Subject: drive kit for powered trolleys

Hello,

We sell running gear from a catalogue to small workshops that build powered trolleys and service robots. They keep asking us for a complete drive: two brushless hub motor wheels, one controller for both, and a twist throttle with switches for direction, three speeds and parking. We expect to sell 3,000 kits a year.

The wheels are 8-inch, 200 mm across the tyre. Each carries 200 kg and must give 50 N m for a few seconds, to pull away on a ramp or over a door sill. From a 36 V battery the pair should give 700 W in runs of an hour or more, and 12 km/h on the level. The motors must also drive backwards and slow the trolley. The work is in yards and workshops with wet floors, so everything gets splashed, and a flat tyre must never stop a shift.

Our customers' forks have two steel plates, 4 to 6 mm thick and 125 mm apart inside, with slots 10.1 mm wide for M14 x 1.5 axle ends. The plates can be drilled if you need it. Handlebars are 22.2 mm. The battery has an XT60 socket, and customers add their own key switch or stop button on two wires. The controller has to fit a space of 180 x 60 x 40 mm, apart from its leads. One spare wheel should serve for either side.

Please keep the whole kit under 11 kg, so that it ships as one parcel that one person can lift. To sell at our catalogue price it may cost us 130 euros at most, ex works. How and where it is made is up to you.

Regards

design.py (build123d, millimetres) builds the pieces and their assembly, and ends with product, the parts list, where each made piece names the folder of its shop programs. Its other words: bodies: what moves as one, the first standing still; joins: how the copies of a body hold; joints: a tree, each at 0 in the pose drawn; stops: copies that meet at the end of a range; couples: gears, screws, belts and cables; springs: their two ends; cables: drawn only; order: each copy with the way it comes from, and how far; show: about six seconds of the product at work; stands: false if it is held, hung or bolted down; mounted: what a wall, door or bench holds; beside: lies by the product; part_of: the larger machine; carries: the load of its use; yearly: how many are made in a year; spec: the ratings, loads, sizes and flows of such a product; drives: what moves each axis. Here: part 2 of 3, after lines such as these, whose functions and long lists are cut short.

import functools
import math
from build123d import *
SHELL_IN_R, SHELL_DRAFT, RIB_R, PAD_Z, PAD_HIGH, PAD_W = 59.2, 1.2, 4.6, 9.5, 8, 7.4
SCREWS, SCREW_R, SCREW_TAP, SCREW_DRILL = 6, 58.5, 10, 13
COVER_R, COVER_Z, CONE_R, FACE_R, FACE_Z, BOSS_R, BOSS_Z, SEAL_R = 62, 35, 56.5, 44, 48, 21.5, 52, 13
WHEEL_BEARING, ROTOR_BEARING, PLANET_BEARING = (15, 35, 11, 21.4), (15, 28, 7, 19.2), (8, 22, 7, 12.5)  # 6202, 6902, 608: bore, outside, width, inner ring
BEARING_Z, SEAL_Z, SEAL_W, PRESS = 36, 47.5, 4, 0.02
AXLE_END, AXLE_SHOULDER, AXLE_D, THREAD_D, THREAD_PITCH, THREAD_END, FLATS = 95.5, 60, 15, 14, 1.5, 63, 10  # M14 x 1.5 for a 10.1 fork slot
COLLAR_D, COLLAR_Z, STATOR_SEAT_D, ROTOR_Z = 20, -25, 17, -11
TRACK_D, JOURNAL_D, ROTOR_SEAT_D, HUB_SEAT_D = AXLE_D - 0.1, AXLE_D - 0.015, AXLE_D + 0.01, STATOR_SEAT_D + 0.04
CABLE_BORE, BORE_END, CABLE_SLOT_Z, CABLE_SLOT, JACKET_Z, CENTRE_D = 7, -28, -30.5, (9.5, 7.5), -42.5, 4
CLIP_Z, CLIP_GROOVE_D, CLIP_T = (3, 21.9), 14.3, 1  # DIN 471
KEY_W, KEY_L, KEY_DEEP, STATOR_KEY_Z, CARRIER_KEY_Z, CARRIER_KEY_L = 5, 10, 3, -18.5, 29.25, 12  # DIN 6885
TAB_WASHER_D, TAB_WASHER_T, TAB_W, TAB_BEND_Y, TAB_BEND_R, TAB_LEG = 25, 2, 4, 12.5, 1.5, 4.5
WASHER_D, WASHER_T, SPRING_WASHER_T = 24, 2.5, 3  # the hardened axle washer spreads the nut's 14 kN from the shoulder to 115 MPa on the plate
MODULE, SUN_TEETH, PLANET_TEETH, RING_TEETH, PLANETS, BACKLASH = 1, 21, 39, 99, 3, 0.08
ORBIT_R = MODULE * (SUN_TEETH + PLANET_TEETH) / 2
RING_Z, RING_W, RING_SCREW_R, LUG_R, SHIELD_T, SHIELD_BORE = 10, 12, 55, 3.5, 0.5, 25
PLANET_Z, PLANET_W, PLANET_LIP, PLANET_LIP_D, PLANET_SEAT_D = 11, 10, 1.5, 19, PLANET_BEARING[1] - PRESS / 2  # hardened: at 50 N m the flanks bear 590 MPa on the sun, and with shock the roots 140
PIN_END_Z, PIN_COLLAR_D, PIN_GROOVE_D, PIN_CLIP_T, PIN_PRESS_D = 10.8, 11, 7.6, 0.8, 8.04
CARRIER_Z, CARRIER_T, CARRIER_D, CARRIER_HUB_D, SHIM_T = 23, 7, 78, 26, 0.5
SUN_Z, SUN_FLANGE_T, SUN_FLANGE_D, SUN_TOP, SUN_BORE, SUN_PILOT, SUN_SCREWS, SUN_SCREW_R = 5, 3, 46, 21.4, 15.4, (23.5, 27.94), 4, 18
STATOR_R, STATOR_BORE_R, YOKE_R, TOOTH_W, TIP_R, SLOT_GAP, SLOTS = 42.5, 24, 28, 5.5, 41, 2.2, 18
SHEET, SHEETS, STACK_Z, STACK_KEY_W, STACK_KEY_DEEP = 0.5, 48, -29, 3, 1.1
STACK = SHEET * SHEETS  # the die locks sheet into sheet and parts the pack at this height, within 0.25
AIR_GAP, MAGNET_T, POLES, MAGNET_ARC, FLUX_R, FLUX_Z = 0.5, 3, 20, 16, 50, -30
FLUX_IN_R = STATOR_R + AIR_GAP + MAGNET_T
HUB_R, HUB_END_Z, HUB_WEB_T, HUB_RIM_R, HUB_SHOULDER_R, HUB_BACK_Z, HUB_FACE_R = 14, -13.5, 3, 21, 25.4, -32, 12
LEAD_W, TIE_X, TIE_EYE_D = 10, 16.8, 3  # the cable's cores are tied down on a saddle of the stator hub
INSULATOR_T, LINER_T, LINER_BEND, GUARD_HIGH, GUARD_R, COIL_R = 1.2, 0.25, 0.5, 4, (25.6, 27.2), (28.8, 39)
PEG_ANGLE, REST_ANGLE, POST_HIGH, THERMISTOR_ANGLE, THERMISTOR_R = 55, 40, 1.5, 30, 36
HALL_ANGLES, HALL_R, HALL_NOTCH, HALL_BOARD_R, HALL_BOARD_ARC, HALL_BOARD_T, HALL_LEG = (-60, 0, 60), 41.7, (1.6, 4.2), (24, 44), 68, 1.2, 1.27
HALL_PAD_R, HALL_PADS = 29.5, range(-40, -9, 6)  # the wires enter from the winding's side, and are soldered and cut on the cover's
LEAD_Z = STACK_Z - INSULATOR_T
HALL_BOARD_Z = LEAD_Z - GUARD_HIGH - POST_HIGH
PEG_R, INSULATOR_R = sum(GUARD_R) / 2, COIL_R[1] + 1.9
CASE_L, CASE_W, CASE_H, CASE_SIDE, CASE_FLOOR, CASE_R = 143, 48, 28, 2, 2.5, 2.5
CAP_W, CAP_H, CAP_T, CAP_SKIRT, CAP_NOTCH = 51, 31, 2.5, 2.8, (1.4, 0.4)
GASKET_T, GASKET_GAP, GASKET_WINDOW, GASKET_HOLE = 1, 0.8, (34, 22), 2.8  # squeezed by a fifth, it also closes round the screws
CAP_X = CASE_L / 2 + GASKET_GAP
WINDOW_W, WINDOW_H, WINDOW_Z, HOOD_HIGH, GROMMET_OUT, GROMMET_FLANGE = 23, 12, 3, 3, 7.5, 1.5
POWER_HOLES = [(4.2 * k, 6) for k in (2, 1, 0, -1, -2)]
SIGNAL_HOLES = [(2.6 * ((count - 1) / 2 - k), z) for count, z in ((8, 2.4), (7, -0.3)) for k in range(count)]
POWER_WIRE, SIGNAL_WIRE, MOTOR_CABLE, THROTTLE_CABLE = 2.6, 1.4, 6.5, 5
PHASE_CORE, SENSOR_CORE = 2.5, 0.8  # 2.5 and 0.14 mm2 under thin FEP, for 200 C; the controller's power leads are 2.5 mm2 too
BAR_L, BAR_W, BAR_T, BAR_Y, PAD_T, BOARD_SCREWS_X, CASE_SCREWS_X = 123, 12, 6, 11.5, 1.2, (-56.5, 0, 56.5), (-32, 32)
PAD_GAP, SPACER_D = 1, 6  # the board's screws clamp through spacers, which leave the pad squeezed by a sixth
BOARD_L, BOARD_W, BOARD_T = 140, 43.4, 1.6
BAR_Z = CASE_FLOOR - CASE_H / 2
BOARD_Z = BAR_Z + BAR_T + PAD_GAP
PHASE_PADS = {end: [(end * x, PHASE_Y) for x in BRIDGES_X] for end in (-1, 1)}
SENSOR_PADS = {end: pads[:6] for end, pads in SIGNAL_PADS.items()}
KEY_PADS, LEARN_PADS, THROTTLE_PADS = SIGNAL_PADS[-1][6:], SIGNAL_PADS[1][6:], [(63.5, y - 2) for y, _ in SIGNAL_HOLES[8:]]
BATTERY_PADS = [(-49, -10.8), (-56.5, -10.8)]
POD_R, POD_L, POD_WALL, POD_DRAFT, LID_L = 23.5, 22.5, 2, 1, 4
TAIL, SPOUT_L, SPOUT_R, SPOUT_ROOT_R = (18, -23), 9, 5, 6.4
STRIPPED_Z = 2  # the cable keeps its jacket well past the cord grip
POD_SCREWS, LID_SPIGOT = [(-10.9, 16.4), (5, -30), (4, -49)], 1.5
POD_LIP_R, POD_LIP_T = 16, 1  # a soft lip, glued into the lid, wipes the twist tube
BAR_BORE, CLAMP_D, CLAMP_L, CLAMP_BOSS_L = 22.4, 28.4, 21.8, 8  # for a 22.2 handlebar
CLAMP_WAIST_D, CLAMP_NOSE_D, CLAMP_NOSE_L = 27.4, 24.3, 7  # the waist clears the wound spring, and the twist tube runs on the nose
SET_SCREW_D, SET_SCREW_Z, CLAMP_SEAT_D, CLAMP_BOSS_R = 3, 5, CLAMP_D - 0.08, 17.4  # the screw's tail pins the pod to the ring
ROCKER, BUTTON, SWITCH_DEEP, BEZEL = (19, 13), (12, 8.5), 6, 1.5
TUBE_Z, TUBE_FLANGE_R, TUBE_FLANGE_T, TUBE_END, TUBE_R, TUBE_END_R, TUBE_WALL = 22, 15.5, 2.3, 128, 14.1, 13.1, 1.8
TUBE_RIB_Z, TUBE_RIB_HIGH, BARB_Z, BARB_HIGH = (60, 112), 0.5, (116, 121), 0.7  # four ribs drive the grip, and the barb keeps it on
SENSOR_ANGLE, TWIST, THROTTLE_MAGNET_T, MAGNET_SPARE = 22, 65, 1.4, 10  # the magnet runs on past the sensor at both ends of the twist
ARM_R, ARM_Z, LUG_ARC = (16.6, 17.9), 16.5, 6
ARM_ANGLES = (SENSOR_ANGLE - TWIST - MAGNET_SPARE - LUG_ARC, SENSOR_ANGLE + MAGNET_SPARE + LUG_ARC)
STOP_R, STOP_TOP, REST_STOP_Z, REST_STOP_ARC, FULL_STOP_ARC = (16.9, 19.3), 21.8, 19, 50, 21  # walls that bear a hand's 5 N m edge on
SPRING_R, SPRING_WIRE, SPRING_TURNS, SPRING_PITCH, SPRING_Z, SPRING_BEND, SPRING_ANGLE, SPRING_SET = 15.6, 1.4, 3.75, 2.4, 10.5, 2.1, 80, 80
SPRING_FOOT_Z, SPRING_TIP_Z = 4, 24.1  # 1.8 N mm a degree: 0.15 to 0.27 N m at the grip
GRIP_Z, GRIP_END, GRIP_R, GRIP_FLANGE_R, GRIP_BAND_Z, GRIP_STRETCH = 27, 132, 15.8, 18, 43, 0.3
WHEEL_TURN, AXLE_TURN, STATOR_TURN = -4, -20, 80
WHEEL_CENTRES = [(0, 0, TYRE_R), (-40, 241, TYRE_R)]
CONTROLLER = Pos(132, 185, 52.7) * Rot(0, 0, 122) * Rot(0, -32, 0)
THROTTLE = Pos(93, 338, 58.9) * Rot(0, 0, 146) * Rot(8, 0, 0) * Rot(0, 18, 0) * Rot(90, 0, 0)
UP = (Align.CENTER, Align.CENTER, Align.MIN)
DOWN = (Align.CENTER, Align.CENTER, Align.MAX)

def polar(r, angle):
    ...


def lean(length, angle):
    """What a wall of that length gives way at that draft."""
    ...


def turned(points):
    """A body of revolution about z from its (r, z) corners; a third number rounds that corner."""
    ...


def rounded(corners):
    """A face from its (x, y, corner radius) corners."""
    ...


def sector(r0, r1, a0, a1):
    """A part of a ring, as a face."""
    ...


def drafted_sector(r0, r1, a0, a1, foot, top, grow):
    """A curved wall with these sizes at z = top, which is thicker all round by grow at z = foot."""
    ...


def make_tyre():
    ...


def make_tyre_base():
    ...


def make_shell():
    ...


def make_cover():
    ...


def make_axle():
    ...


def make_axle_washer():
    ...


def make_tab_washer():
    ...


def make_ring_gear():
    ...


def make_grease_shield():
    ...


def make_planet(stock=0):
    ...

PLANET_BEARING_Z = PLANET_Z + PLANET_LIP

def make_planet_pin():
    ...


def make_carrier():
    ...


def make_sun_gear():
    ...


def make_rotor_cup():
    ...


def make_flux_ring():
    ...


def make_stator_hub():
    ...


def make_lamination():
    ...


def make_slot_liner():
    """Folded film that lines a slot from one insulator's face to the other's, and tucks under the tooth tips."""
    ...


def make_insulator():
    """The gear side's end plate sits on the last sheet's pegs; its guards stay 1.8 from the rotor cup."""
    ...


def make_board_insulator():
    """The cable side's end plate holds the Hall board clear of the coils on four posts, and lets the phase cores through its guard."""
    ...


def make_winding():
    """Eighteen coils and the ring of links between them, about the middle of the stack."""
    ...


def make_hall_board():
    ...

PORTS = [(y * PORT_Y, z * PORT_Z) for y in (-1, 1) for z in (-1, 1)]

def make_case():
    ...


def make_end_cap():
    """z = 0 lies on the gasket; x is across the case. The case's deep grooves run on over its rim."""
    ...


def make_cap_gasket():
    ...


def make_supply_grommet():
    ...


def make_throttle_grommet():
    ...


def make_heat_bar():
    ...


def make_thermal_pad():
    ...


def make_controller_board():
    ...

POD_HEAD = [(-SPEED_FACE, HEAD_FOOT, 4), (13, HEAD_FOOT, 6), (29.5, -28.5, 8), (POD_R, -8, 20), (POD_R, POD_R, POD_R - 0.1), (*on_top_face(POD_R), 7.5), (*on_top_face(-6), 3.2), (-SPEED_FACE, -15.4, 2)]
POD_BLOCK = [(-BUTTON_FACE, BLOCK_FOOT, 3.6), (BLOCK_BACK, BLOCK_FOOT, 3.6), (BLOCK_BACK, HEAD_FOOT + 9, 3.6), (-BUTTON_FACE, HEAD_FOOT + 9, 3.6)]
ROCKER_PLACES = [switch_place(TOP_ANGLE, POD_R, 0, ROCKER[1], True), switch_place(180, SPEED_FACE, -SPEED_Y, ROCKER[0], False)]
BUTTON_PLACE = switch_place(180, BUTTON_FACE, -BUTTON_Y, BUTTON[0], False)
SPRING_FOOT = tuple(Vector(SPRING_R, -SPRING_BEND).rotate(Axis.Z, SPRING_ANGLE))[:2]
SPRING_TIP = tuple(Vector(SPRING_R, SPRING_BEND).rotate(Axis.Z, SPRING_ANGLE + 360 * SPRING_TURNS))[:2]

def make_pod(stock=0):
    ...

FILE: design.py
def lid_body(wall=0):
    """The lid's outside, or with a wall the room in it."""
    solids = []
    for outline in (rounded(POD_HEAD), rounded(POD_BLOCK)):
        with BuildPart() as lobe:
            with BuildSketch(Plane.XY.offset(POD_L)):
                add(outline)
                if wall:
                    offset(amount=-wall)
            extrude(amount=LID_L - wall)
            if not wall:
                fillet(lobe.faces().sort_by(Axis.Z)[-1].edges(), 2.2)
        solids.append(lobe.part)
    with BuildPart() as body:
        add(solids)
    return body.part


def make_pod_lid():
    """A lip and two sockets locate it on the pod. It carries the rest stop, so that with it off the tube turns back freely to pick up the spring's leg."""
    outside, room, floor, rest = lid_body(), lid_body(POD_WALL), POD_L + LID_L - POD_WALL, ARM_ANGLES[0]
    lip = (POD_R - POD_WALL - 1.4, POD_R - POD_WALL - 0.1, SENSOR_ANGLE + 18, ARM_ANGLES[1] + TWIST - 5)
    with BuildPart() as lid:
        add(outside)
        add(room, mode=Mode.SUBTRACT)
        add(drafted_sector(*STOP_R, rest - REST_STOP_ARC, rest, REST_STOP_Z, floor, -0.06))
        with BuildSketch(Plane.XY.offset(POD_L)):
            add(sector(lip[0], lip[1] + 1, *lip[2:]))
        extrude(amount=LID_L - POD_WALL)
        add(drafted_sector(*lip, POD_L - LID_SPIGOT, POD_L, -0.05))
        with Locations(*[(*at, POD_L) for at in POD_SCREWS]):
            Cylinder(3.5, LID_L - 1.2, align=UP)
            Cylinder(2.4 / 2, LID_L, align=UP, mode=Mode.SUBTRACT)
        with Locations(*[(*at, POD_L) for at in POD_SCREWS[1:]]):
            Cone(3.45, 3.5, LID_SPIGOT, align=DOWN)
            Cone(2.45, 2.35, LID_SPIGOT, align=DOWN, mode=Mode.SUBTRACT)
        with Locations(*[(*at, POD_L + POD_WALL) for at in POD_SCREWS]):
            Cylinder(4.5 / 2, LID_L, align=UP, mode=Mode.SUBTRACT)
        Hole(TUBE_R + 0.4)
        with Locations((0, 0, POD_L + LID_L - POD_LIP_T)):
            Cylinder(POD_LIP_R, POD_LIP_T, align=UP, mode=Mode.SUBTRACT)
    return lid.part


CLAMP_END = CLAMP_L + CLAMP_NOSE_L
CLAMP_OUTSIDE = [(CLAMP_NOSE_D / 2 - 0.3, CLAMP_END), (CLAMP_NOSE_D / 2, CLAMP_END - 0.5), (CLAMP_NOSE_D / 2, CLAMP_L), (CLAMP_WAIST_D / 2, CLAMP_L), (CLAMP_WAIST_D / 2, CLAMP_BOSS_L + 1), (CLAMP_D / 2, CLAMP_BOSS_L)]


def make_clamp_ring():
    bore = BAR_BORE / 2
    with BuildPart() as ring:
        add(turned([(bore, CLAMP_END), *CLAMP_OUTSIDE, (CLAMP_D / 2, 0.4), (CLAMP_D / 2 - 0.4, 0), (bore + 0.4, 0), (bore, 0.4)]))
        with Locations((0, 0, SET_SCREW_Z)):
            Cylinder(SET_SCREW_D / 2, CLAMP_D, rotation=(0, 90, 0), align=UP, mode=Mode.SUBTRACT)
    return ring.part


def tube_outside(z):
    return TUBE_R + (TUBE_END_R - TUBE_R) * (z - TUBE_Z - TUBE_FLANGE_T) / (TUBE_END - TUBE_Z - TUBE_FLANGE_T)


def barb(less=0):
    return [(tube_outside(z) + high - less, z) for z, high in ((BARB_Z[0], 0), (BARB_Z[0], BARB_HIGH), (BARB_Z[0] + 1, BARB_HIGH), (BARB_Z[1], 0))]


def make_twist_tube():
    """It runs on the clamp ring's nose and, at its closed end, on the handlebar; a bar that is pushed home meets the pip or the nylon wall, never the grip."""
    top, floor = TUBE_Z + TUBE_FLANGE_T, TUBE_END - TUBE_WALL
    with BuildPart() as rib:
        for z in TUBE_RIB_Z:
            with BuildSketch(Plane.XY.offset(z)):
                with Locations((tube_outside(z) - 0.3, 0)):
                    Trapezoid(2, TUBE_RIB_HIGH + 0.3, 60, rotation=-90, align=(Align.CENTER, Align.MIN))
        loft()
    with BuildPart() as tube:
        add(turned([(TUBE_R - TUBE_WALL, TUBE_Z), (TUBE_FLANGE_R, TUBE_Z), (TUBE_FLANGE_R, top), (TUBE_R, top), *barb(), (TUBE_END_R + 0.01, TUBE_END - 1), (TUBE_END_R - 0.5, TUBE_END),
                    (0, TUBE_END), (0, floor - 1), (0.8, floor - 1), (1.5, floor), (BAR_BORE / 2 + 0.05, floor)]))
        with PolarLocations(0, 4):
            add(rib.part)
        with BuildSketch(Plane.XY.offset(TUBE_Z)):
            add(sector(TUBE_R, ARM_R[1] + THROTTLE_MAGNET_T, *ARM_ANGLES))
        extrude(amount=TUBE_FLANGE_T)
        add(drafted_sector(ARM_R[0], ARM_R[1] + THROTTLE_MAGNET_T, *ARM_ANGLES, ARM_Z, TUBE_Z, -0.06))
        add(drafted_sector(ARM_R[1], POD_R, ARM_ANGLES[0] + LUG_ARC, ARM_ANGLES[1] - LUG_ARC, ARM_Z, TUBE_Z, 0.06), mode=Mode.SUBTRACT)
        with Locations((*SPRING_TIP, TUBE_Z)):
            Cylinder(SPRING_WIRE / 2 + 0.08, TUBE_FLANGE_T, align=UP, mode=Mode.SUBTRACT)
    return tube.part


GRIP_BORE = [(0, TUBE_END + 0.5), (tube_outside(TUBE_END) - GRIP_STRETCH, TUBE_END + 0.5), *barb(GRIP_STRETCH)[::-1], (tube_outside(GRIP_Z) - GRIP_STRETCH, GRIP_Z)]


def make_grip():
    band = [p for z in range(GRIP_Z + 6, GRIP_BAND_Z + 1, 2) for p in ((GRIP_R, z - 0.4), (GRIP_R - 0.3, z), (GRIP_R, z + 0.4))]
    with BuildPart() as grip:
        add(turned([*GRIP_BORE, (GRIP_FLANGE_R, GRIP_Z), (GRIP_FLANGE_R, GRIP_Z + 2, 0.8), (GRIP_R, GRIP_Z + 3.5, 1.5), *band, (GRIP_R, GRIP_END, 3), (0, GRIP_END)]))
        for angle, slant in ((35, 40), (-35, -40), (145, 40), (215, -40)):
            with BuildSketch(Plane((*polar(GRIP_R - 0.9, angle), (GRIP_BAND_Z + GRIP_END) / 2 - 1), x_dir=(0, 0, 1), z_dir=(*polar(1, angle), 0))):
                with GridLocations(9.5, 0, 8, 1):
                    SlotOverall(11, 2, rotation=slant)
            extrude(amount=2, mode=Mode.SUBTRACT)
    return grip.part


def make_return_spring():
    """A right-handed torsion spring as fitted; its axial legs hook into the pod and the twist tube, and twisting winds it tighter."""
    rise = SPRING_PITCH * SPRING_TURNS
    coil = Edge.make_helix(SPRING_PITCH, rise, SPRING_R, center=(0, 0, SPRING_Z)).rotate(Axis.Z, SPRING_ANGLE)
    legs = []
    for t, (x, y), way, end in ((0, SPRING_FOOT, -1, SPRING_FOOT_Z), (1, SPRING_TIP, 1, SPRING_TIP_Z)):
        knee = Vector(x, y, (coil @ t).Z + way * SPRING_BEND)
        bend = Edge.make_tangent_arc(coil @ t, (coil % t) * way, knee)
        legs += [bend, Edge.make_line(knee, knee + (bend % 1) * abs(end - knee.Z))]
    with BuildPart() as spring:
        with BuildSketch(Plane(legs[1] @ 1, z_dir=legs[1] % 1)):
            Circle(SPRING_WIRE / 2)
        sweep(path=Wire([*legs, coil]))
    return spring.part


# ================================================================ bought parts

def raceway(r, width):
    """The track in which the row of balls holds the inner ring along the axle; the balls are drawn as one ridge of the outer ring"""
    return [(r, 0.3 * width), (r - 0.07 * width, 0.35 * width), (r - 0.07 * width, 0.65 * width), (r, 0.7 * width)]


def bearing_inner(bore, outside, width, land):
    return turned([(bore / 2, 0), (land / 2, 0), *raceway(land / 2, width), (land / 2, width), (bore / 2, width)])


def bearing_outer(bore, outside, width, land):
    shield, rim = land / 2 + 0.1, (outside + bore - land) / 2
    return turned([(shield, 0.3), (rim, 0.3), (rim, 0), (outside / 2, 0), (outside / 2, width), (rim, width), (rim, width - 0.3), (shield, width - 0.3), *raceway(shield, width)[::-1]])


def lip_seal():
    r = TRACK_D / 2
    return turned([(r, 0.6), (r + 1.2, 0.6), (r + 1.8, 2.4), (SEAL_R - 1.4, 2.4), (SEAL_R - 1.4, 0), (SEAL_R, 0), (SEAL_R, SEAL_W), (SEAL_R - 1.8, SEAL_W), (SEAL_R - 2.1, SEAL_W - 0.6), (r + 1.6, SEAL_W - 0.6), (r + 1.2, SEAL_W), (r, SEAL_W)])


def socket_screw(d, length, head, key):
    """ISO 4762."""
    with BuildPart() as screw:
        add(turned([(0, -length), (0.38 * d, -length), (d / 2, 0.12 * d - length), (d / 2, 0), (head / 2, 0), (head / 2, 0.9 * d), (head / 2 - 0.1 * d, d), (0, d)]))
        with BuildSketch(Plane.XY.offset(d)):
            RegularPolygon(key / 2, 6, major_radius=False)
        extrude(amount=-0.55 * d, mode=Mode.SUBTRACT)
    return screw.part


def countersunk_screw(d, length, head, key):
    """ISO 10642."""
    with BuildPart() as screw:
        add(turned([(0, -length), (0.4 * d, -length), (d / 2, 0.1 * d - length), (d / 2, (d - head) / 2), (head / 2, 0), (0, 0)]))
        with BuildSketch():
            RegularPolygon(key / 2, 6, major_radius=False)
        extrude(amount=-0.44 * d, mode=Mode.SUBTRACT)
    return screw.part


def pan_screw(d, length, head, high, pointed=False):
    """ISO 7045, or with a point ISO 7049."""
    tip = [(0.1 * d, -length), (d / 2, 0.8 * d - length)] if pointed else [(0.38 * d, -length), (d / 2, 0.12 * d - length)]
    with BuildPart() as screw:
        add(turned([(0, -length), *tip, (d / 2, 0), (head / 2, 0), (head / 2, high, 0.55 * high), (0, high)]))
        with BuildSketch(Plane.XY.offset(high)):
            Rectangle(0.55 * head, 0.14 * head)
            Rectangle(0.14 * head, 0.55 * head)
        extrude(amount=-0.6 * high, mode=Mode.SUBTRACT)
    return screw.part


def set_screw(d, length):
    """ISO 4026."""
    with BuildPart() as screw:
        add(turned([(0, -length), (0.38 * d, -length), (d / 2, 0.12 * d - length), (d / 2, 0), (0, 0)]))
        with BuildSketch():
            RegularPolygon(d / 4, 6, major_radius=False)
        extrude(amount=-0.58 * d, mode=Mode.SUBTRACT)
    return screw.part


def axle_nut(flats=21, high=12.8):
    """ISO 4032."""
    with BuildPart() as nut:
        with BuildSketch():
            RegularPolygon(flats / 2, 6, major_radius=False)
        extrude(amount=high)
        add(turned([(THREAD_D / 2, 0), (flats / 2, 0), (flats / 2 + 2, 1.4), (flats / 2 + 2, high - 1.4), (flats / 2, high), (THREAD_D / 2, high)]), mode=Mode.INTERSECT)
    return nut.part


def washer(bore, outside, thick, slit=0):
    with BuildPart() as ring:
        Cylinder(outside / 2, thick, align=UP)
        Hole(bore / 2)
        chamfer(ring.edges().filter_by(GeomType.CIRCLE).group_by(SortBy.RADIUS)[-1], thick / 7)
        if slit:
            Box(outside, slit, 2 * thick, align=(Align.MIN, Align.CENTER, Align.CENTER), mode=Mode.SUBTRACT)
    return ring.part


def circlip(groove, wide, thick):
    """DIN 471."""
    with BuildPart() as clip:
        with BuildSketch():
            with Locations((-0.2 * wide, 0)):
                Circle(groove / 2 + 0.8 * wide)
            with Locations(*[polar(groove / 2 + 1.3, a * 2.2 / groove) for a in (-130, 130)]):
                Circle(1.5)
                Circle(0.6, mode=Mode.SUBTRACT)
            Circle(groove / 2, mode=Mode.SUBTRACT)
            Rectangle(groove, 2, align=(Align.MIN, Align.CENTER), mode=Mode.SUBTRACT)
        extrude(amount=thick)
    return clip.part


def parallel_key(length, round_ends):
    """DIN 6885 A or B, lying along x on z = 0."""
    with BuildPart() as key:
        with BuildSketch():
            (SlotOverall if round_ends else Rectangle)(length - 0.04, KEY_W - 0.02)
        extrude(amount=KEY_W)
    return key.part


def arc_magnet(r0, r1, arc, length):
    with BuildPart() as magnet:
        with BuildSketch():
            add(sector(r0, r1, -arc / 2, arc / 2))
        extrude(amount=length)
    return magnet.part


def hall_sensor(legs):
    """A flat TO-92 body, 1.5 along x, with its three legs toward -z."""
    with BuildPart() as sensor:
        Box(1.5, 4, 3, align=UP)
        with GridLocations(0, HALL_LEG, 1, 3):
            Box(0.38, 0.38, legs, align=DOWN)
    return sensor.part


def thermistor(legs):
    """A glass bead about the origin, with its two legs toward -z."""
    with BuildPart() as sensor:
        Sphere(1.1)
        with GridLocations(HALL_LEG, 0, 2, 1):
            Box(0.3, 0.3, legs, align=DOWN)
    return sensor.part


def switch_body(size, corner, floor):
    """A panel switch: bezel, a neck for a 2 mm wall, and a rib behind it."""
    with BuildPart() as body:
        with BuildSketch():
            RectangleRounded(size[0] + 2 * BEZEL, size[1] + 2 * BEZEL, corner + 1.5)
        extrude(amount=BEZEL, taper=20)
        Box(*size, SWITCH_DEEP, align=DOWN)
        with Locations((0, 0, -POD_WALL - 0.1)):
            Box(size[0] + 1.6, size[1] + 1.6, 0.8, align=DOWN)
        with BuildSketch(Plane.XY.offset(-floor)):
            RectangleRounded(size[0] - 1.4, size[1] - 1.4, corner)
        extrude(amount=5, mode=Mode.SUBTRACT)
    return body.part


ROCKER_HALF, ROCKER_TILT, BUTTON_TRAVEL = ROCKER[0] / 2 - 1.2, 8, 1.5


def rocker():
    with BuildPart() as key:
        with BuildSketch(Plane.XY.offset(-1)):
            RectangleRounded(2 * ROCKER_HALF, ROCKER[1] - 1.5, 2)
        extrude(amount=5.6)
        with Locations((0, 0, 33.2)):
            Cylinder(30, ROCKER[0], rotation=(90, 0, 0), mode=Mode.SUBTRACT)
    return key.part


def button():
    with BuildPart() as key:
        with BuildSketch(Plane.XY.offset(-1)):
            RectangleRounded(BUTTON[0] - 1.5, BUTTON[1] - 1.5, 2.8)
        extrude(amount=6)
        fillet(key.faces().sort_by(Axis.Z)[-1].edges(), 1.2)
    return key.part


def plug_shroud(wide, high, long, deep):
    """The shrouded half of a plug pair: wires enter at z = 0, the latch lies on top."""
    with BuildPart() as plug:
        with BuildSketch():
            RectangleRounded(wide, high, 1)
        extrude(amount=long)
        Box(wide + 2.4, high + 0.6, 1.2, align=UP)
        with Locations((0, high / 2, long)):
            Box(4, 2.4, 0.6 * long, align=DOWN)
        with Locations((0, 0, long)):
            Box(wide - 2, high - 2, deep, align=DOWN, mode=Mode.SUBTRACT)
    return plug.part


def plug_insert(wide, high, long):
    with BuildPart() as plug:
        Box(wide - 2, high - 2, long, align=UP)
        with Locations((0, 0, long)):
            Box(wide, high, 1.2, align=DOWN)
    return plug.part


def xt60_plug():
    """XT60: minus is the pin at the chamfered side, plus the pin at the square side."""
    with BuildPart() as plug:
        Box(15.6, 8.2, 16, align=UP)
        chamfer(plug.edges().filter_by(Axis.Z).group_by(Axis.X)[0], 2.6)
        with BuildSketch(Plane.XY.offset(16)):
            add(plug.faces().sort_by(Axis.Z)[-1].moved(Pos(0, 0, -16)))
            offset(amount=-0.9)
        extrude(amount=-7.5, mode=Mode.SUBTRACT)
        with Locations((0, 4.1, 2), (0, -4.1, 2)):
            Box(8, 0.8, 6, align=UP, mode=Mode.SUBTRACT)
        with Locations(*[(x, 0, -4) for x in XT60_PINS]):
            Cylinder(1.75, 19, align=UP)
    return plug.part


def cable_tie(wide, high, corner):
    with BuildPart() as tie:
        with BuildSketch():
            RectangleRounded(wide + 1.6, high + 1.6, corner + 0.8)
            with Locations((0, high / 2 + 1.8)):
                Rectangle(4, 3)
            RectangleRounded(wide, high, corner, mode=Mode.SUBTRACT)
        extrude(amount=1.25, both=True)
    return tie.part


HALL_PLUG, KEY_PLUG, SIGNAL_PLUG, SM_PLUG, LEARN_PLUG, PLUG_TAIL = (16, 12, 21, 12), (13, 9, 22, 12), (11.5, 8.5, 17, 9), (14, 8.5, 17, 9), (6.5, 6.5, 14, 7), 8  # wide, high, long, depth of the shroud
XT60_PINS, SHRINK_L, BULLET_L, BULLET_TAIL, BOOT_L, BOOT_NECK = (-3.6, 3.6), 16, 22, 10, 8, 4.3


def bullet_socket():
    return turned([(0, 0), (2.2, 0), (4, 3), (4, BULLET_L), (2.75, BULLET_L), (2.75, BULLET_L - 9), (0, BULLET_L - 9)])


def bullet_plug():
    return turned([(0, BULLET_L - 8.5), (2.75, BULLET_L - 8.5, 1.2), (2.75, BULLET_L), (3.2, BULLET_L), (3.2, BULLET_L + 3), (1.9, BULLET_L + 4), (1.9, BULLET_L + BULLET_TAIL), (0, BULLET_L + BULLET_TAIL)])


def shrink_sleeve():
    return turned([(POWER_WIRE / 2, -SHRINK_L), (2, -SHRINK_L), (2.7, -7), (2.7, 0), (1.75, 0), (1.75, -5), (POWER_WIRE / 2, -7)])


def cable_boot():
    ribs = [p for z in (-2, -4.5) for p in ((4.2, z), (3.5, z), (3.5, z - 1), (4.2, z - 1))]
    return turned([(THROTTLE_CABLE / 2, BOOT_NECK), (SPOUT_R - 1.75, BOOT_NECK), (SPOUT_R - 1.75, 0), (4.2, 0), *ribs, (3.4, -BOOT_L), (THROTTLE_CABLE / 2, -BOOT_L)])


def cord_grip():
    """Crimped into the jacket while the cable's end is drawn out past the open pod's rim; pulled back, it seats in the spout, whose mouth it cannot pass."""
    bore, outside = THROTTLE_CABLE / 2 - 0.25, SPOUT_R - 1.35
    return turned([(bore, BOOT_NECK), (outside, BOOT_NECK), (outside, BOOT_NECK + 3), (bore, BOOT_NECK + 3)])


def bullet_sleeve():
    """A soft boot over both halves of a bullet pair; it slides back along the core to unplug them."""
    end = BULLET_L + BULLET_TAIL
    return turned([(4, BULLET_L - 8), (4.7, BULLET_L - 8), (4.7, BULLET_L + 0.7), (3.9, BULLET_L + 1.5), (3.9, BULLET_L + 3.3), (2.6, BULLET_L + 4.6), (2.6, end), (PHASE_CORE / 2 + 0.5, end + 2),
                   (PHASE_CORE / 2, end + 2), (1.9, end), (1.9, BULLET_L + 4), (3.2, BULLET_L + 3), (3.2, BULLET_L), (4, BULLET_L)])


def battery_boot():
    """It reaches over the battery's half of the XT60 pair, and slides back along the leads to unplug them."""
    with BuildPart() as boot:
        with Locations((0, 0, -2)):
            Box(18, 10.6, 28, align=UP)
        Box(15.6, 8.2, 26, align=UP, mode=Mode.SUBTRACT)
        with Locations(*[(x, 0, -2) for x in XT60_PINS]):
            Cylinder(2.7, 2, align=UP, mode=Mode.SUBTRACT)
    return boot.part


def pod_lip():
    """Drawn as fitted: free, its lip is smaller."""
    top = POD_L + LID_L
    foot = top - POD_LIP_T
    return turned([(POD_LIP_R, foot), (POD_LIP_R, top), (TUBE_R + 1, top), (TUBE_R + 1, foot + 0.3), (TUBE_R, top), (TUBE_R, foot + 0.7), (TUBE_R + 0.8, foot)])


def axle_boot():
    """It lines the mouth of the cable bore and stiffens the cable outside."""
    return turned([(MOTOR_CABLE / 2, 5), (CABLE_BORE / 2 - 0.02, 5), (CABLE_BORE / 2 - 0.02, 0), (4.8, 0), (4.8, -3), (MOTOR_CABLE / 2 + 0.5, -BOOT_L), (MOTOR_CABLE / 2, -BOOT_L)])


def slot_sleeve():
    with BuildPart() as sleeve:
        with BuildSketch(Plane((CABLE_BORE / 2 + 0.3, 0, CABLE_SLOT_Z), x_dir=(0, 0, 1), z_dir=(1, 0, 0))):
            SlotOverall(*[size - 0.04 for size in CABLE_SLOT])
            SlotOverall(*[size - 0.8 for size in CABLE_SLOT], mode=Mode.SUBTRACT)
        extrude(amount=(COLLAR_D - CABLE_BORE) / 2)
    return sleeve.part


def cable_potting():
    """It fills the bore from the jacket's end, and the slot; it is poured round the cores, whose ways are not drawn"""
    with BuildPart() as potting:
        with Locations((0, 0, JACKET_Z)):
            Cylinder(CABLE_BORE / 2, BORE_END - JACKET_Z, align=UP)
        with BuildSketch(Plane((0, 0, CABLE_SLOT_Z), x_dir=(0, 0, 1), z_dir=(1, 0, 0))):
            SlotOverall(*[size - 0.8 for size in CABLE_SLOT])
        extrude(amount=COLLAR_D / 2 + 0.3)
    return potting.part


# ================================================================ places

def spot(place, *point):
    return (place * Pos(*point)).position


def way(place, *direction):
    return (spot(place, *direction) - place.position).normalized()


def heading(at, toward):
    """A place with z along a lead and y as near to up as it can be."""
    return Plane(at, x_dir=Vector(0, 0, 1).cross(Vector(toward)), z_dir=toward).location


def up(z, angle=0, r=0):
    return Rot(0, 0, angle) * Pos(r, 0, z)


FLIP = Rot(180, 0, 0)
ENDS = [Pos(), FLIP]
WHEELS = [Pos(centre) * Rot(90, 0, 0) * Rot(0, 0, WHEEL_TURN) for centre in WHEEL_CENTRES]
AXLES = [wheel * Rot(0, 0, AXLE_TURN) for wheel in WHEELS]
STATORS = [axle * Rot(0, 0, STATOR_TURN) for axle in AXLES]
ROTORS = [axle * Rot(0, 0, AXLE_TURN * RING_TEETH / SUN_TEETH) for axle in AXLES]
PINS = [axle * up(0, 360 * k / PLANETS, ORBIT_R) for axle in AXLES for k in range(PLANETS)]
PLANET_TURN = Rot(0, 0, -AXLE_TURN * RING_TEETH / PLANET_TEETH)
STUBS = [axle * end for axle in AXLES for end in (Pos(), Rot(0, 180, 0))]
COVERS = [wheel * end for wheel in WHEELS for end in ENDS]
CAPS = {end: CONTROLLER * Plane((end * CAP_X, 0, 0), x_dir=(0, end, 0), z_dir=(end, 0, 0)).location for end in (-1, 1)}
THROTTLE_SENSOR = THROTTLE * up(ARM_Z + 1.5, SENSOR_ANGLE, POD_R - POD_WALL - 0.95)

HALL_PLUGS = [heading((152, 17, 6.3), (-1, 0, 0)), heading((50, 200, 104), (-12, -7, -3))]
BULLETS = [[heading((x, y, 4.7), (-9, -4, 0)) for x, y in ((180, 0), (190, -14), (202, -27))], [heading((x, y, 88), (-9, -6, -14)) for x, y in ((53, 196), (59, 187), (65, 178))]]
XT60 = heading((312, 73, 5.3), (1, 0, 0))
KEY_SOCKET = heading((268, 138, 4.8), (3, 2, 0))
SM_PLUGS = [heading((x, 376, z), (0, 4, -3)) for x, z in ((70, 74), (87, 78))]
LEARN_PLUGS = [heading(at, (0, 1, -1)) for at in ((55, 394, 62), (56, 406, 66))]
LOOM_TIES = [heading((207, 40, 5), (0.1, -1, 0)), heading((62, 222, 118), (0, -1, -0.3))]
COIL_CENTRE, COIL_RADIUS, COIL_TURNS, COIL_PITCH, COIL_TIE = (-12, 131, -54), 42.5, 3, MOTOR_CABLE + 0.2, 315  # a motor cable's hank, from its wheel's centre
HANK_TOP = 13.3
HANK = [(122, 281), (148, 296), (149, 338), (138, 388), (131, 424), (108, 448), (86, 424), (82, 375), (80, 330), (92, 297)]  # the throttle cable's hank on the floor


def on_coil(centre, angle):
    x, z = polar(COIL_RADIUS, angle)
    return Vector(centre) + Vector(COIL_CENTRE) + Vector(x, -COIL_PITCH * (angle - 180) / 360, z)


HANK_TIES = [Plane(on_coil(c, COIL_TIE + 360), x_dir=(0, 1, 0), z_dir=(1, 0, 1)).location for c in WHEEL_CENTRES]
THROTTLE_TIE = Plane((*HANK[3], HANK_TOP - THROTTLE_CABLE), x_dir=(0, 0, 1), z_dir=(-11.5, 51, 0)).location


# ================================================================ wiring

def cable(d, colour, points):
    """points: places along the cable, alone or with their direction."""
    spots = [p[0] if isinstance(p, list) else Vector(p) for p in points]
    chords = [(b - a).normalized() for a, b in zip(spots, spots[1:])]
    ways = [p[1] if isinstance(p, list) else (chords[max(k - 1, 0)] + chords[min(k, len(chords) - 1)]).normalized() for k, p in enumerate(points)]
    return {"d": d, "finish": f"{colour} plastic", "through": [["frame", [round(v, 2) for v in s], [round(v, 3) for v in w]] for s, w in zip(spots, ways)]}


def through(place, point, direction=(0, 0, 1)):
    return [spot(place, *point), way(place, *direction)]


def beside(path, across, above):
    """A wire's line in a loom that follows path."""
    spots = [Vector(p) for p in path]
    return [spot(heading(p, spots[min(k + 1, len(spots) - 1)] - spots[max(k - 1, 0)]), across, above, 0) for k, p in enumerate(spots)]


def lead(end, pad, hole):
    """From a pad of the controller board out through a hole of the grommet."""
    run = CAP_X - abs(pad[0])
    arch = [through(CONTROLLER, (pad[0] + end * 13, (2 * pad[1] + hole[0]) / 3, hole[1] + run / 25), (end, 0, 0))] if run > 25 else []
    return [through(CONTROLLER, (*pad, BOARD_Z + BOARD_T), (end * (0.5 if hole[1] > 4 else 1.2), 0, 1)), *arch,
            *[through(CONTROLLER, (end * (CAP_X + out), *hole), (end, 0, 0)) for out in (-GROMMET_FLANGE, GROMMET_OUT)]]


def cavity(k, across=3, pitch=4):
    return (k % across - (across - 1) / 2) * pitch, (k // across - 0.5) * pitch


PHASES, HALL_WIRES = ["#1fa58c", "#e3d427", "#5567d6"], ["#d2301e", "#151515", "#e3d427", "#1fa58c", "#1c2fa8", "#ecebe6"]
THROTTLE_WIRES = ["#d2301e", "#151515", "#efe3a0", "#1c2fa8", "#e9a79a", "#6b4a3a", "#e3d427"]
MOTOR_LOOMS = [[(184, 100, 7), (200, 70, 5), (207, 40, 5)], [(79, 251, 115), (66, 243, 122), (62, 222, 118)]]
MOTOR_TAILS = [[(88, -8, 4), (68, 4, 3.3), (58, 35, 3.3), (54, 78, 3.3), (30, 106, 3.3)], [(16, 168, 36), (24, 172, 14), (44, 196, 4.8), (52, 240, 3.5), (42, 300, 3.3), (5, 344, 3.3)]]
JACKET_WAYS = [Vector(-1, 0.25, 0).normalized(), Vector(0, 0, -1)]
BATTERY_LOOM = [(190, 106, 8), (215, 86, 5), (250, 75, 4), (276, 72, 4)]
THROTTLE_LOOM = [(88, 263, 105), (81, 301, 106), (77, 343, 93)]
LEARN_LOOM = [(87, 264, 119), (85, 286, 122), (74, 328, 106), (60, 368, 81)]
THROTTLE_JACKET = [Vector(72, 398, 42), Vector(0, -0.3, 1).normalized()]


def motor_wiring(side):
    """Controller to plugs, plugs to the jacket, the jacket into the axle, and its cores to the winding and the Hall board."""
    end, axle, stator, plug, tail = 2 * side - 1, AXLES[side], STATORS[side], HALL_PLUGS[side], MOTOR_TAILS[side]
    jacket = Plane(tail[0], z_dir=JACKET_WAYS[side]).location
    coil = [[on_coil(WHEEL_CENTRES[side], a), (on_coil(WHEEL_CENTRES[side], a + 1) - on_coil(WHEEL_CENTRES[side], a - 1)).normalized()] for a in range(180, 271 + 360 * COIL_TURNS, 45)]
    entry = [Vector(WHEEL_CENTRES[side]) + Vector(p) for p in ((-11, 125, -4), (-36, 132, -20))]
    cables = [cable(MOTOR_CABLE, "#2c2c33", [through(axle, (0, 0, JACKET_Z), (0, 0, -1)), through(axle, (0, 0, -AXLE_END - BOOT_L), (0, 0, -1)), *entry, *coil, *tail[:0:-1], [Vector(tail[0]), -JACKET_WAYS[side]]])]
    bed = LEAD_Z - PHASE_CORE / 2
    for k, (colour, bullet) in enumerate(zip(PHASES, BULLETS[side])):
        (x, y), flat = polar(1.45, 300 - 120 * k), PHASE_CORE * (k - 1) - SENSOR_CORE
        cables += [cable(POWER_WIRE, colour, [*lead(end, PHASE_PADS[end][k], POWER_HOLES[k]), *beside(MOTOR_LOOMS[side], (k - 1) * -POWER_WIRE, -1.3), through(bullet, (0, 0, 0))]),
                   cable(PHASE_CORE, colour, [through(bullet, (0, 0, BULLET_L + BULLET_TAIL)), through(jacket, (*polar(1.45, 420 - 120 * k), 0))]),
                   cable(PHASE_CORE, colour, [through(axle, (x, y, JACKET_Z)), through(axle, (x - 0.4, y, CABLE_SLOT_Z - 7 - x)), through(axle, (COLLAR_D / 2 - 2, y, CABLE_SLOT_Z - x), (1, 0, 0)),
                                              through(axle, (TIE_X, flat, bed), (1, 0, 0)), through(axle, (GUARD_R[1] + 1, flat, bed), (1, 0, 0))])]
    for k, (colour, pad) in enumerate(zip(HALL_WIRES, HALL_PADS)):
        turn, (x, y) = pad + STATOR_TURN, polar(2.25, 120 * (k // 2) + 22 * (k % 2) - 11)
        tied = (TIE_X, 1.5 * PHASE_CORE + SENSOR_CORE * (k // 3 - 0.5), LEAD_Z - SENSOR_CORE * (k % 3 + 0.5))
        cables += [cable(SIGNAL_WIRE, colour, [*lead(end, SENSOR_PADS[end][k], SIGNAL_HOLES[k]), *beside(MOTOR_LOOMS[side], (2.5 - k) * SIGNAL_WIRE, 0.8), through(plug, (*cavity(k), 0))]),
                   cable(SENSOR_CORE, colour, [through(plug, (*cavity(k), HALL_PLUG[2] + PLUG_TAIL)), through(jacket, (x, y, 0))]),
                   cable(SENSOR_CORE, colour, [through(axle, (x, y, JACKET_Z)), through(axle, (x - 0.4, y, CABLE_SLOT_Z - 7 - x)), through(axle, (COLLAR_D / 2 - 2, y, CABLE_SLOT_Z - x), (1, 0, 0)), through(axle, tied, (1, 0, 0)),
                                               through(axle, (*polar(22.4 - 0.3 * k, 22), HUB_BACK_Z - 0.5 - 0.4 * (k % 3)), (*polar(1, 100), -0.1)), through(axle, (*polar(23.4, turn - 12), HUB_BACK_Z - 1.6), (*polar(1, turn + 55), -0.25)),
                                               through(axle, (*polar(PEG_R, turn - 3), HALL_BOARD_Z + POST_HIGH / 2), (*polar(1, turn + 30), 0)), through(stator, (*polar(HALL_PAD_R, pad), HALL_BOARD_Z), (*polar(1, pad + 20), -0.8))])]
    return cables


def twist_tie(place, d=1.2):
    """Two turns of white wire round a motor cable's hank."""
    lap = [(side * COIL_PITCH + x, y) for side, angles in ((1, (-90, -30, 30, 90)), (-1, (90, 150, 210, 270))) for x, y in (polar((MOTOR_CABLE + d) / 2, a) for a in angles)]
    return cable(d, "#ecebe6", [spot(place, x, y, 0.35 * (k - len(lap))) for k, (x, y) in enumerate(2 * lap + lap[:1])])

def supply_wiring():
    cables = []
    for k, colour in enumerate(("#151515", "#e0401c")):
        cables.append(cable(POWER_WIRE, colour, [*lead(-1, BATTERY_PADS[k], POWER_HOLES[3 + k]), *beside(BATTERY_LOOM, (k - 0.5) * POWER_WIRE, 0), through(XT60, (XT60_PINS[k], 0, -SHRINK_L)), through(XT60, (XT60_PINS[k], 0, -4))]))
    for k, colour in enumerate(("#d2301e", "#ee8a1c")):
        cables.append(cable(SIGNAL_WIRE, colour, [*lead(-1, KEY_PADS[k], SIGNAL_HOLES[6 + k]), *beside([*BATTERY_LOOM[:2], (240, 92, 4), (252, 120, 4)], 3.6 + k * SIGNAL_WIRE, 0), through(KEY_SOCKET, (4 * k - 2, 0, 0))]))
    for k, plug in enumerate(LEARN_PLUGS):
        cables.append(cable(SIGNAL_WIRE, PHASES[0], [*lead(1, LEARN_PADS[k], SIGNAL_HOLES[6 + k]), *beside(LEARN_LOOM, k * -SIGNAL_WIRE, 0), through(plug, (0, 0, 0))]))
    return cables


def throttle_wiring():
    """Controller to the two black plug pairs, on to the jacket, and inside the pod to the sensor and the switches."""
    jacket = Plane(THROTTLE_JACKET[0], z_dir=-THROTTLE_JACKET[1]).location
    turns = [(x, y, HANK_TOP - THROTTLE_CABLE * (turn + max(0, k - 6) / 4)) for turn in range(3) for k, (x, y) in enumerate(HANK)][:26]
    cables = [cable(THROTTLE_CABLE, "#151515", [through(THROTTLE, (*TAIL, STRIPPED_Z), (0, 0, -1)), through(THROTTLE, (*TAIL, -SPOUT_L - BOOT_L), (0, 0, -1)), (70, 303, 31), (90, 286, 23), *turns, (82, 444, 7), (70, 414, 20), THROTTLE_JACKET])]
    for k, colour in enumerate(THROTTLE_WIRES):
        plug, pin = SM_PLUGS[k > 2], 2.5 * ((1 if k < 3 else 4.5) - k)
        cables += [cable(SIGNAL_WIRE, colour, [*lead(1, THROTTLE_PADS[k], SIGNAL_HOLES[8 + k]), *beside(THROTTLE_LOOM, (3 - k) * SIGNAL_WIRE, 2.4 * (k % 3 - 1)), through(plug, (pin, 0, 0))]),
                   cable(1, colour, [through(plug, (pin, 0, SM_PLUG[2] + PLUG_TAIL)), through(jacket, (*polar(1.5, 51 * k), 0))])]
    core = lambda k: [through(THROTTLE, Vector(*TAIL, z) + Vector(polar(1.4, 36 * k))) for z in (STRIPPED_Z, STRIPPED_Z + 2)]
    for k in range(3):
        cables.append(cable(0.8, THROTTLE_WIRES[k], [*core(k), spot(THROTTLE, 19.5, -13, 9 + k), spot(THROTTLE, 19.2, -2, 9 + k), spot(THROTTLE, 17.4, 4.5, 10 + k / 2), through(THROTTLE_SENSOR, (-0.1, (1 - k) * HALL_LEG, -2.5), (0.3, 0, 1))]))
    switches = [(ROCKER_PLACES[0], [(4, -23, 7), (-8, -19, 7), (-16.5, -9, 6), (-18.5, 0, 5)], (0, -ROCKER[1] / 2, -4.5), (0, 1, 0)), (ROCKER_PLACES[1], [(6, -24, 10)], (0, 0, -SWITCH_DEEP), (0, 0, 1)),
                (BUTTON_PLACE, [(9, -24, 11), (-2, -27, 14), (-3, -40, 15)], (0, 0, -SWITCH_DEEP), (0, 0, 1))]
    for k, (which, colour, pin) in enumerate(((0, 3, -1), (0, 1, 1), (1, 4, -1), (1, 1, 0), (1, 5, 1), (2, 6, -1), (2, 1, 1))):
        place, path, (x, y, z), toward = switches[which]
        cables.append(cable(0.8, THROTTLE_WIRES[colour], [*core(k + 3), *[spot(THROTTLE, a, b, c + pin) for a, b, c in path], through(THROTTLE * place, (x + 2.5 * pin, y, z), toward)]))
    return cables


if __name__ == "__main__":
    tyre, tyre_base, shell, cover, axle, tab_washer = make_tyre(), make_tyre_base(), make_shell(), make_cover(), make_axle(), make_tab_washer()
    ring_gear, shield, planet, pin, carrier, sun = make_ring_gear(), make_grease_shield(), make_planet(), make_planet_pin(), make_carrier(), make_sun_gear()
    cup, flux_ring, hub, lamination, insulator, winding, hall_board = make_rotor_cup(), make_flux_ring(), make_stator_hub(), make_lamination(), make_insulator(), make_winding(), make_hall_board()
    board_insulator, slot_liner, axle_washer, end_cap, gasket = make_board_insulator(), make_slot_liner(), make_axle_washer(), make_end_cap(), make_cap_gasket()
    boot, liner, potting, lead_tie = axle_boot(), slot_sleeve(), cable_potting(), cable_tie(LEAD_W, COLLAR_Z + HUB_WEB_T - LEAD_Z + PHASE_CORE, 0.5)
    magnet, latch, seal = arc_magnet(STATOR_R + AIR_GAP, FLUX_IN_R - 0.03, MAGNET_ARC, STACK), hall_sensor(STACK_Z - HALL_BOARD_Z + HALL_BOARD_T + 0.5), lip_seal()
    wheel_inner, rotor_inner, planet_inner = [bearing_inner(*size) for size in (WHEEL_BEARING, ROTOR_BEARING, PLANET_BEARING)]
    wheel_outer, rotor_outer, planet_outer = [bearing_outer(*size) for size in (WHEEL_BEARING, ROTOR_BEARING, PLANET_BEARING)]
    cover_screw, ring_screw, sun_screw = socket_screw(4, 12, 7, 3), socket_screw(3, 20, 5.5, 2.5), countersunk_screw(3, 8, 6.72, 2)
    m3_screw, cap_screw, pod_screw = pan_screw(3, 8, 5.6, 2.4), pan_screw(2.9, 9.5, 5.5, 2.4, True), pan_screw(2.2, 9.5, 4.2, 1.8, True)
    nut, spring_washer, shim = axle_nut(), washer(14.2, 24, SPRING_WASHER_T, 1.2), washer(AXLE_D + 0.1, 21, SHIM_T)
    axle_clip, pin_clip, square_key, round_key = circlip(CLIP_GROOVE_D, 2.2, CLIP_T), circlip(PIN_GROOVE_D, 1.5, PIN_CLIP_T), parallel_key(CARRIER_KEY_L, False), parallel_key(KEY_L, True)
    bead, spacer, bullet_cover = thermistor(POST_HIGH + HALL_BOARD_T + 2), washer(3.1, SPACER_D, PAD_GAP), bullet_sleeve()
    rocker_body, rocker_key = switch_body(ROCKER, 2, 1 + lean(ROCKER_HALF, ROCKER_TILT)), rocker()
    hall_shroud, hall_insert = plug_shroud(*HALL_PLUG), plug_insert(*HALL_PLUG[:2], HALL_PLUG[3] + PLUG_TAIL)
    signal_shroud, signal_insert = plug_shroud(*SIGNAL_PLUG), plug_insert(*SIGNAL_PLUG[:2], SIGNAL_PLUG[3] + PLUG_TAIL)
    sm_shroud, sm_insert = plug_shroud(*SM_PLUG), plug_insert(*SM_PLUG[:2], SM_PLUG[3] + PLUG_TAIL)
    socket, bullet, sleeve, loom_tie = bullet_socket(), bullet_plug(), shrink_sleeve(), cable_tie(9.4, 6.4, 3.1)
    on_key = Rot(0, 90, 0)
    assembly = Compound(children=[
        *[w * tyre for w in WHEELS],  # Tyre
        *[w * tyre_base for w in WHEELS],  # Tyre base
        *[w * shell for w in WHEELS],  # Shell
        *[c * cover for c in COVERS],  # Cover
        *[c * up(COVER_Z, 360 * k / SCREWS, SCREW_R) * cover_screw for c in COVERS for k in range(SCREWS)],  # Cover screw
        *[c * up(BEARING_Z) * wheel_outer for c in COVERS],  # Wheel bearing outer
        *[c * up(BEARING_Z) * wheel_inner for c in COVERS],  # Wheel bearing inner
        *[c * up(SEAL_Z) * seal for c in COVERS],  # Lip seal
        *[w * up(PAD_Z) * shield for w in WHEELS],  # Grease shield
        *[w * up(RING_Z) * ring_gear for w in WHEELS],  # Ring gear
        *[w * up(RING_Z + RING_W, 30 + 360 * k / SCREWS, RING_SCREW_R) * ring_screw for w in WHEELS for k in range(SCREWS)],  # Ring screw
        *[a * axle for a in AXLES],  # Axle
        *[s * up(AXLE_END) * FLIP * boot for s in STUBS[1::2]],  # Axle boot
        *[a * liner for a in AXLES],  # Slot sleeve
        *[a * potting for a in AXLES],  # Cable potting
        *[a * Pos(TIE_X, 0, (COLLAR_Z + HUB_WEB_T + LEAD_Z - PHASE_CORE) / 2) * Plane.YZ.location * lead_tie for a in AXLES],  # Lead tie
        *[s * up(AXLE_SHOULDER) * axle_washer for s in STUBS],  # Axle washer
        *[s * up(AXLE_SHOULDER + WASHER_T) * tab_washer for s in STUBS],  # Tab washer
        *[s * up(AXLE_SHOULDER + TAB_WASHER_T + WASHER_T, 180) * spring_washer for s in STUBS],  # Spring washer
        *[s * up(AXLE_SHOULDER + TAB_WASHER_T + WASHER_T + SPRING_WASHER_T, 40) * nut for s in STUBS],  # Axle nut
        *[a * up(z + 0.05, 90) * axle_clip for a in AXLES for z in CLIP_Z],  # Axle circlip
        *[a * up(CARRIER_KEY_Z, side, AXLE_D / 2 - KEY_DEEP) * on_key * square_key for a in AXLES for side in (0, 180)],  # Carrier key
        *[a * up(STATOR_KEY_Z, 180, STATOR_SEAT_D / 2 - KEY_DEEP) * on_key * round_key for a in AXLES],  # Stator key
        *[a * up(CARRIER_Z) * carrier for a in AXLES],  # Carrier
        *[a * up(BEARING_Z - SHIM_T) * shim for a in AXLES],  # Shim
        *[p * pin for p in PINS],  # Planet pin
        *[p * up(PLANET_Z) * PLANET_TURN * planet for p in PINS],  # Planet
        *[p * up(PLANET_BEARING_Z) * planet_outer for p in PINS],  # Planet bearing outer
        *[p * up(PLANET_BEARING_Z) * planet_inner for p in PINS],  # Planet bearing inner
        *[p * up(PLANET_BEARING_Z - PIN_CLIP_T) * pin_clip for p in PINS],  # Pin circlip
        *[r * sun for r in ROTORS],  # Sun gear
        *[r * up(SUN_Z + SUN_FLANGE_T, 45 + 360 * k / SUN_SCREWS, SUN_SCREW_R) * sun_screw for r in ROTORS for k in range(SUN_SCREWS)],  # Sun screw
        *[r * cup for r in ROTORS],  # Rotor cup
        *[r * up(FLUX_Z) * flux_ring for r in ROTORS],  # Flux ring
        *[r * up(STACK_Z, 360 * k / POLES) * magnet for r in ROTORS for k in range(POLES)],  # Magnet
        *[r * up(ROTOR_Z + k * ROTOR_BEARING[2]) * rotor_outer for r in ROTORS for k in range(2)],  # Rotor bearing outer
        *[a * up(ROTOR_Z + k * ROTOR_BEARING[2]) * rotor_inner for a in AXLES for k in range(2)],  # Rotor bearing inner
        *[a * hub for a in AXLES],  # Stator hub
        *[s * up(STACK_Z + k * SHEET) * lamination for s in STATORS for k in range(SHEETS)],  # Lamination
        *[s * up(STACK_Z + STACK) * insulator for s in STATORS],  # Insulator
        *[s * up(STACK_Z) * FLIP * board_insulator for s in STATORS],  # Board insulator
        *[s * up(LEAD_Z, 360 * (k + 0.5) / SLOTS) * slot_liner for s in STATORS for k in range(SLOTS)],  # Slot liner
        *[s * up(STACK_Z + STACK / 2) * winding for s in STATORS],  # Winding
        *[s * up(STACK_Z, a, HALL_R) * latch for s in STATORS for a in HALL_ANGLES],  # Hall sensor
        *[s * up(HALL_BOARD_Z + POST_HIGH + 1.5, THERMISTOR_ANGLE, THERMISTOR_R) * bead for s in STATORS],  # Thermistor
        *[s * up(HALL_BOARD_Z) * FLIP * hall_board for s in STATORS],  # Hall board
        CONTROLLER * make_case(),  # Case-1
        *[cap * end_cap for cap in CAPS.values()],  # End cap
        *[cap * up(-GASKET_T) * gasket for cap in CAPS.values()],  # Cap gasket
        CAPS[-1] * make_supply_grommet(),  # Supply grommet-1
        CAPS[1] * make_throttle_grommet(),  # Throttle grommet-1
        *[cap * Pos(*port, CAP_T) * cap_screw for cap in CAPS.values() for port in PORTS],  # Cap screw
        CONTROLLER * Pos(0, BAR_Y, BAR_Z) * make_heat_bar(),  # Heat bar-1
        CONTROLLER * Pos(0, BAR_Y, BAR_Z + BAR_T) * make_thermal_pad(),  # Thermal pad-1
        *[CONTROLLER * Pos(x, BAR_Y, BAR_Z + BAR_T) * spacer for x in BOARD_SCREWS_X],  # Board spacer
        CONTROLLER * Pos(0, 0, BOARD_Z) * make_controller_board(),  # Controller board-1
        *[CONTROLLER * Pos(x, BAR_Y, BOARD_Z + BOARD_T) * m3_screw for x in BOARD_SCREWS_X],  # Board screw
        *[CONTROLLER * Pos(x, BAR_Y, -CASE_H / 2) * FLIP * m3_screw for x in CASE_SCREWS_X],  # Bar screw
        THROTTLE * make_pod(),  # Pod-1
        THROTTLE * make_pod_lid(),  # Pod lid-1
        THROTTLE * pod_lip(),  # Pod lip-1
        *[THROTTLE * Pos(*at, POD_L + POD_WALL) * pod_screw for at in POD_SCREWS],  # Pod screw
        THROTTLE * make_clamp_ring(),  # Clamp ring-1
        THROTTLE * Pos(BAR_BORE / 2 + 8, 0, SET_SCREW_Z) * on_key * set_screw(SET_SCREW_D, 8),  # Clamp screw-1
        THROTTLE * make_twist_tube(),  # Twist tube-1
        THROTTLE * make_grip(),  # Grip-1
        THROTTLE * make_return_spring(),  # Return spring-1
        THROTTLE * up(ARM_Z + 0.5, sum(ARM_ANGLES) / 2) * arc_magnet(ARM_R[1] + 0.02, ARM_R[1] + THROTTLE_MAGNET_T, TWIST + 2 * MAGNET_SPARE, TUBE_Z - ARM_Z - 0.5),  # Throttle magnet-1
        THROTTLE_SENSOR * hall_sensor(3),  # Throttle sensor-1
        *[THROTTLE * place * rocker_body for place in ROCKER_PLACES],  # Rocker switch
        *[THROTTLE * place * rocker_key for place in ROCKER_PLACES],  # Rocker
        THROTTLE * BUTTON_PLACE * switch_body(BUTTON, 2.8, 1 + BUTTON_TRAVEL),  # Button switch-1
        THROTTLE * BUTTON_PLACE * button(),  # Button-1
        THROTTLE * Pos(*TAIL, -SPOUT_L) * cable_boot(),  # Cable boot-1
        THROTTLE * Pos(*TAIL, -SPOUT_L) * cord_grip(),  # Cord grip-1
        *[p * hall_shroud for p in HALL_PLUGS],  # Hall socket
        *[p * up(HALL_PLUG[2] - HALL_PLUG[3]) * hall_insert for p in HALL_PLUGS],  # Hall plug
        *[p * socket for group in BULLETS for p in group],  # Bullet socket
        *[p * bullet for group in BULLETS for p in group],  # Bullet plug
        *[p * bullet_cover for group in BULLETS for p in group],  # Bullet sleeve
        SM_PLUGS[0] * signal_shroud,  # Signal socket-1
        SM_PLUGS[0] * up(SIGNAL_PLUG[2] - SIGNAL_PLUG[3]) * signal_insert,  # Signal plug-1
        SM_PLUGS[1] * sm_shroud,  # Throttle socket-1
        SM_PLUGS[1] * up(SM_PLUG[2] - SM_PLUG[3]) * sm_insert,  # Throttle plug-1
        LEARN_PLUGS[0] * plug_shroud(*LEARN_PLUG),  # Learn socket-1
        LEARN_PLUGS[1] * up(LEARN_PLUG[3] + PLUG_TAIL) * FLIP * plug_insert(*LEARN_PLUG[:2], LEARN_PLUG[3] + PLUG_TAIL),  # Learn plug-1
        XT60 * xt60_plug(),  # Battery plug-1
        *[XT60 * Pos(x, 0, 0) * sleeve for x in XT60_PINS],  # Shrink sleeve
        XT60 * battery_boot(),  # Battery boot-1
        KEY_SOCKET * plug_shroud(*KEY_PLUG),  # Key socket-1
        *[p * loom_tie for p in LOOM_TIES],  # Loom tie
        THROTTLE_TIE * cable_tie(3 * THROTTLE_CABLE, THROTTLE_CABLE, 2.4),  # Throttle tie-1
    ])


# ================================================================ the product

def some(piece, count, group=0):
    """The names of one group of count copies."""
    return [f"{piece}-{group * count + k + 1}" for k in range(count)]


def one(piece, k):
    return f"{piece}-{k + 1}"


def xyz(vector):
    return [round(v, 5) for v in vector]


def put(copies, direction=None, travel=0):
    copies = [copies] if isinstance(copies, str) else copies
    return {"put": copies, "from": xyz(direction), "travel": travel} if travel else {"put": copies}


def group(name, *steps):
    return {"group": name, "steps": list(steps)}


def hinge(name, place, **more):
    return {"name": name, "type": "hinge", "on": "frame", "moves": name, "at": xyz(place.position), "axis": xyz(way(place, 0, 0, 1)), **more}


SIDES, GROMMETS = ["left", "right"], ["Supply grommet-1", "Throttle grommet-1"]


def wheel_bodies(s):
    turning = {"Tyre": 1, "Tyre base": 1, "Shell": 1, "Cover": 2, "Cover screw": 2 * SCREWS, "Wheel bearing outer": 2, "Lip seal": 2, "Grease shield": 1, "Ring gear": 1, "Ring screw": SCREWS}
    rotor = {"Rotor cup": 1, "Flux ring": 1, "Magnet": POLES, "Rotor bearing outer": 2, "Sun gear": 1, "Sun screw": SUN_SCREWS}
    return {f"{SIDES[s]} wheel": [c for piece, n in turning.items() for c in some(piece, n, s)], f"{SIDES[s]} rotor": [c for piece, n in rotor.items() for c in some(piece, n, s)],
            **{f"{SIDES[s]} planet {k + 1}": [one(piece, PLANETS * s + k) for piece in ("Planet", "Planet bearing outer")] for k in range(PLANETS)}}


def wheel_joints(s):
    return [hinge(f"{SIDES[s]} wheel", WHEELS[s]), hinge(f"{SIDES[s]} rotor", WHEELS[s]), *[hinge(f"{SIDES[s]} planet {k + 1}", PINS[PLANETS * s + k] * up(PLANET_Z + PLANET_W / 2)) for k in range(PLANETS)]]


def wheel_couples(s):
    return [*[{"follows": f"{SIDES[s]} planet {k + 1}", "drive": f"{SIDES[s]} wheel", "ratio": RING_TEETH / PLANET_TEETH, "between": [planet, one("Ring gear", s)]} for k, planet in enumerate(some("Planet", PLANETS, s))],
            {"follows": f"{SIDES[s]} rotor", "drive": f"{SIDES[s]} planet 1", "ratio": -PLANET_TEETH / SUN_TEETH, "between": [one("Sun gear", s), one("Planet", PLANETS * s)]}]


def wheel_joins(s):
    sheets, liners, plate, board = some("Lamination", SHEETS, s), some("Slot liner", SLOTS, s), one("Board insulator", s), one("Hall board", s)
    return [[one("Tyre", s), one("Tyre base", s), "overmould"], *[[one(piece, s), one("Shell", s), "glue"] for piece in ("Tyre", "Tyre base")],
            *[[one(piece, k), one("Cover", k), "press"] for piece in ("Wheel bearing outer", "Lip seal") for k in (2 * s, 2 * s + 1)],
            *[join for k in range(PLANETS * s, PLANETS * s + PLANETS) for join in ([one("Planet pin", k), one("Carrier", s), "press"], [one("Planet bearing outer", k), one("Planet", k), "press"])],
            [one("Flux ring", s), one("Rotor cup", s), "press"], *[[b, one("Rotor cup", s), "press"] for b in some("Rotor bearing outer", 2, s)],
            *[[m, one("Flux ring", s), "glue"] for m in some("Magnet", POLES, s)], [one("Stator hub", s), one("Axle", s), "press"], *[[b, one("Axle", s), "press"] for b in some("Rotor bearing inner", 2, s)],
            *[[sheet, one("Stator hub", s), "press"] for sheet in sheets],
            [one("Insulator", s), sheets[-1], "glue"], [plate, sheets[0], "glue"], *[[liner, one("Winding", s), "glue"] for liner in liners], [one("Winding", s), plate, "glue"],
            [board, plate, "glue"], *[[one(guard, s), one("Axle", s), "glue"] for guard in ("Axle boot", "Slot sleeve", "Cable potting")], [one("Lead tie", s), one("Stator hub", s), "tie"],
            *[[h, board, "solder"] for h in [*some("Hall sensor", 3, s), one("Thermistor", s)]]]
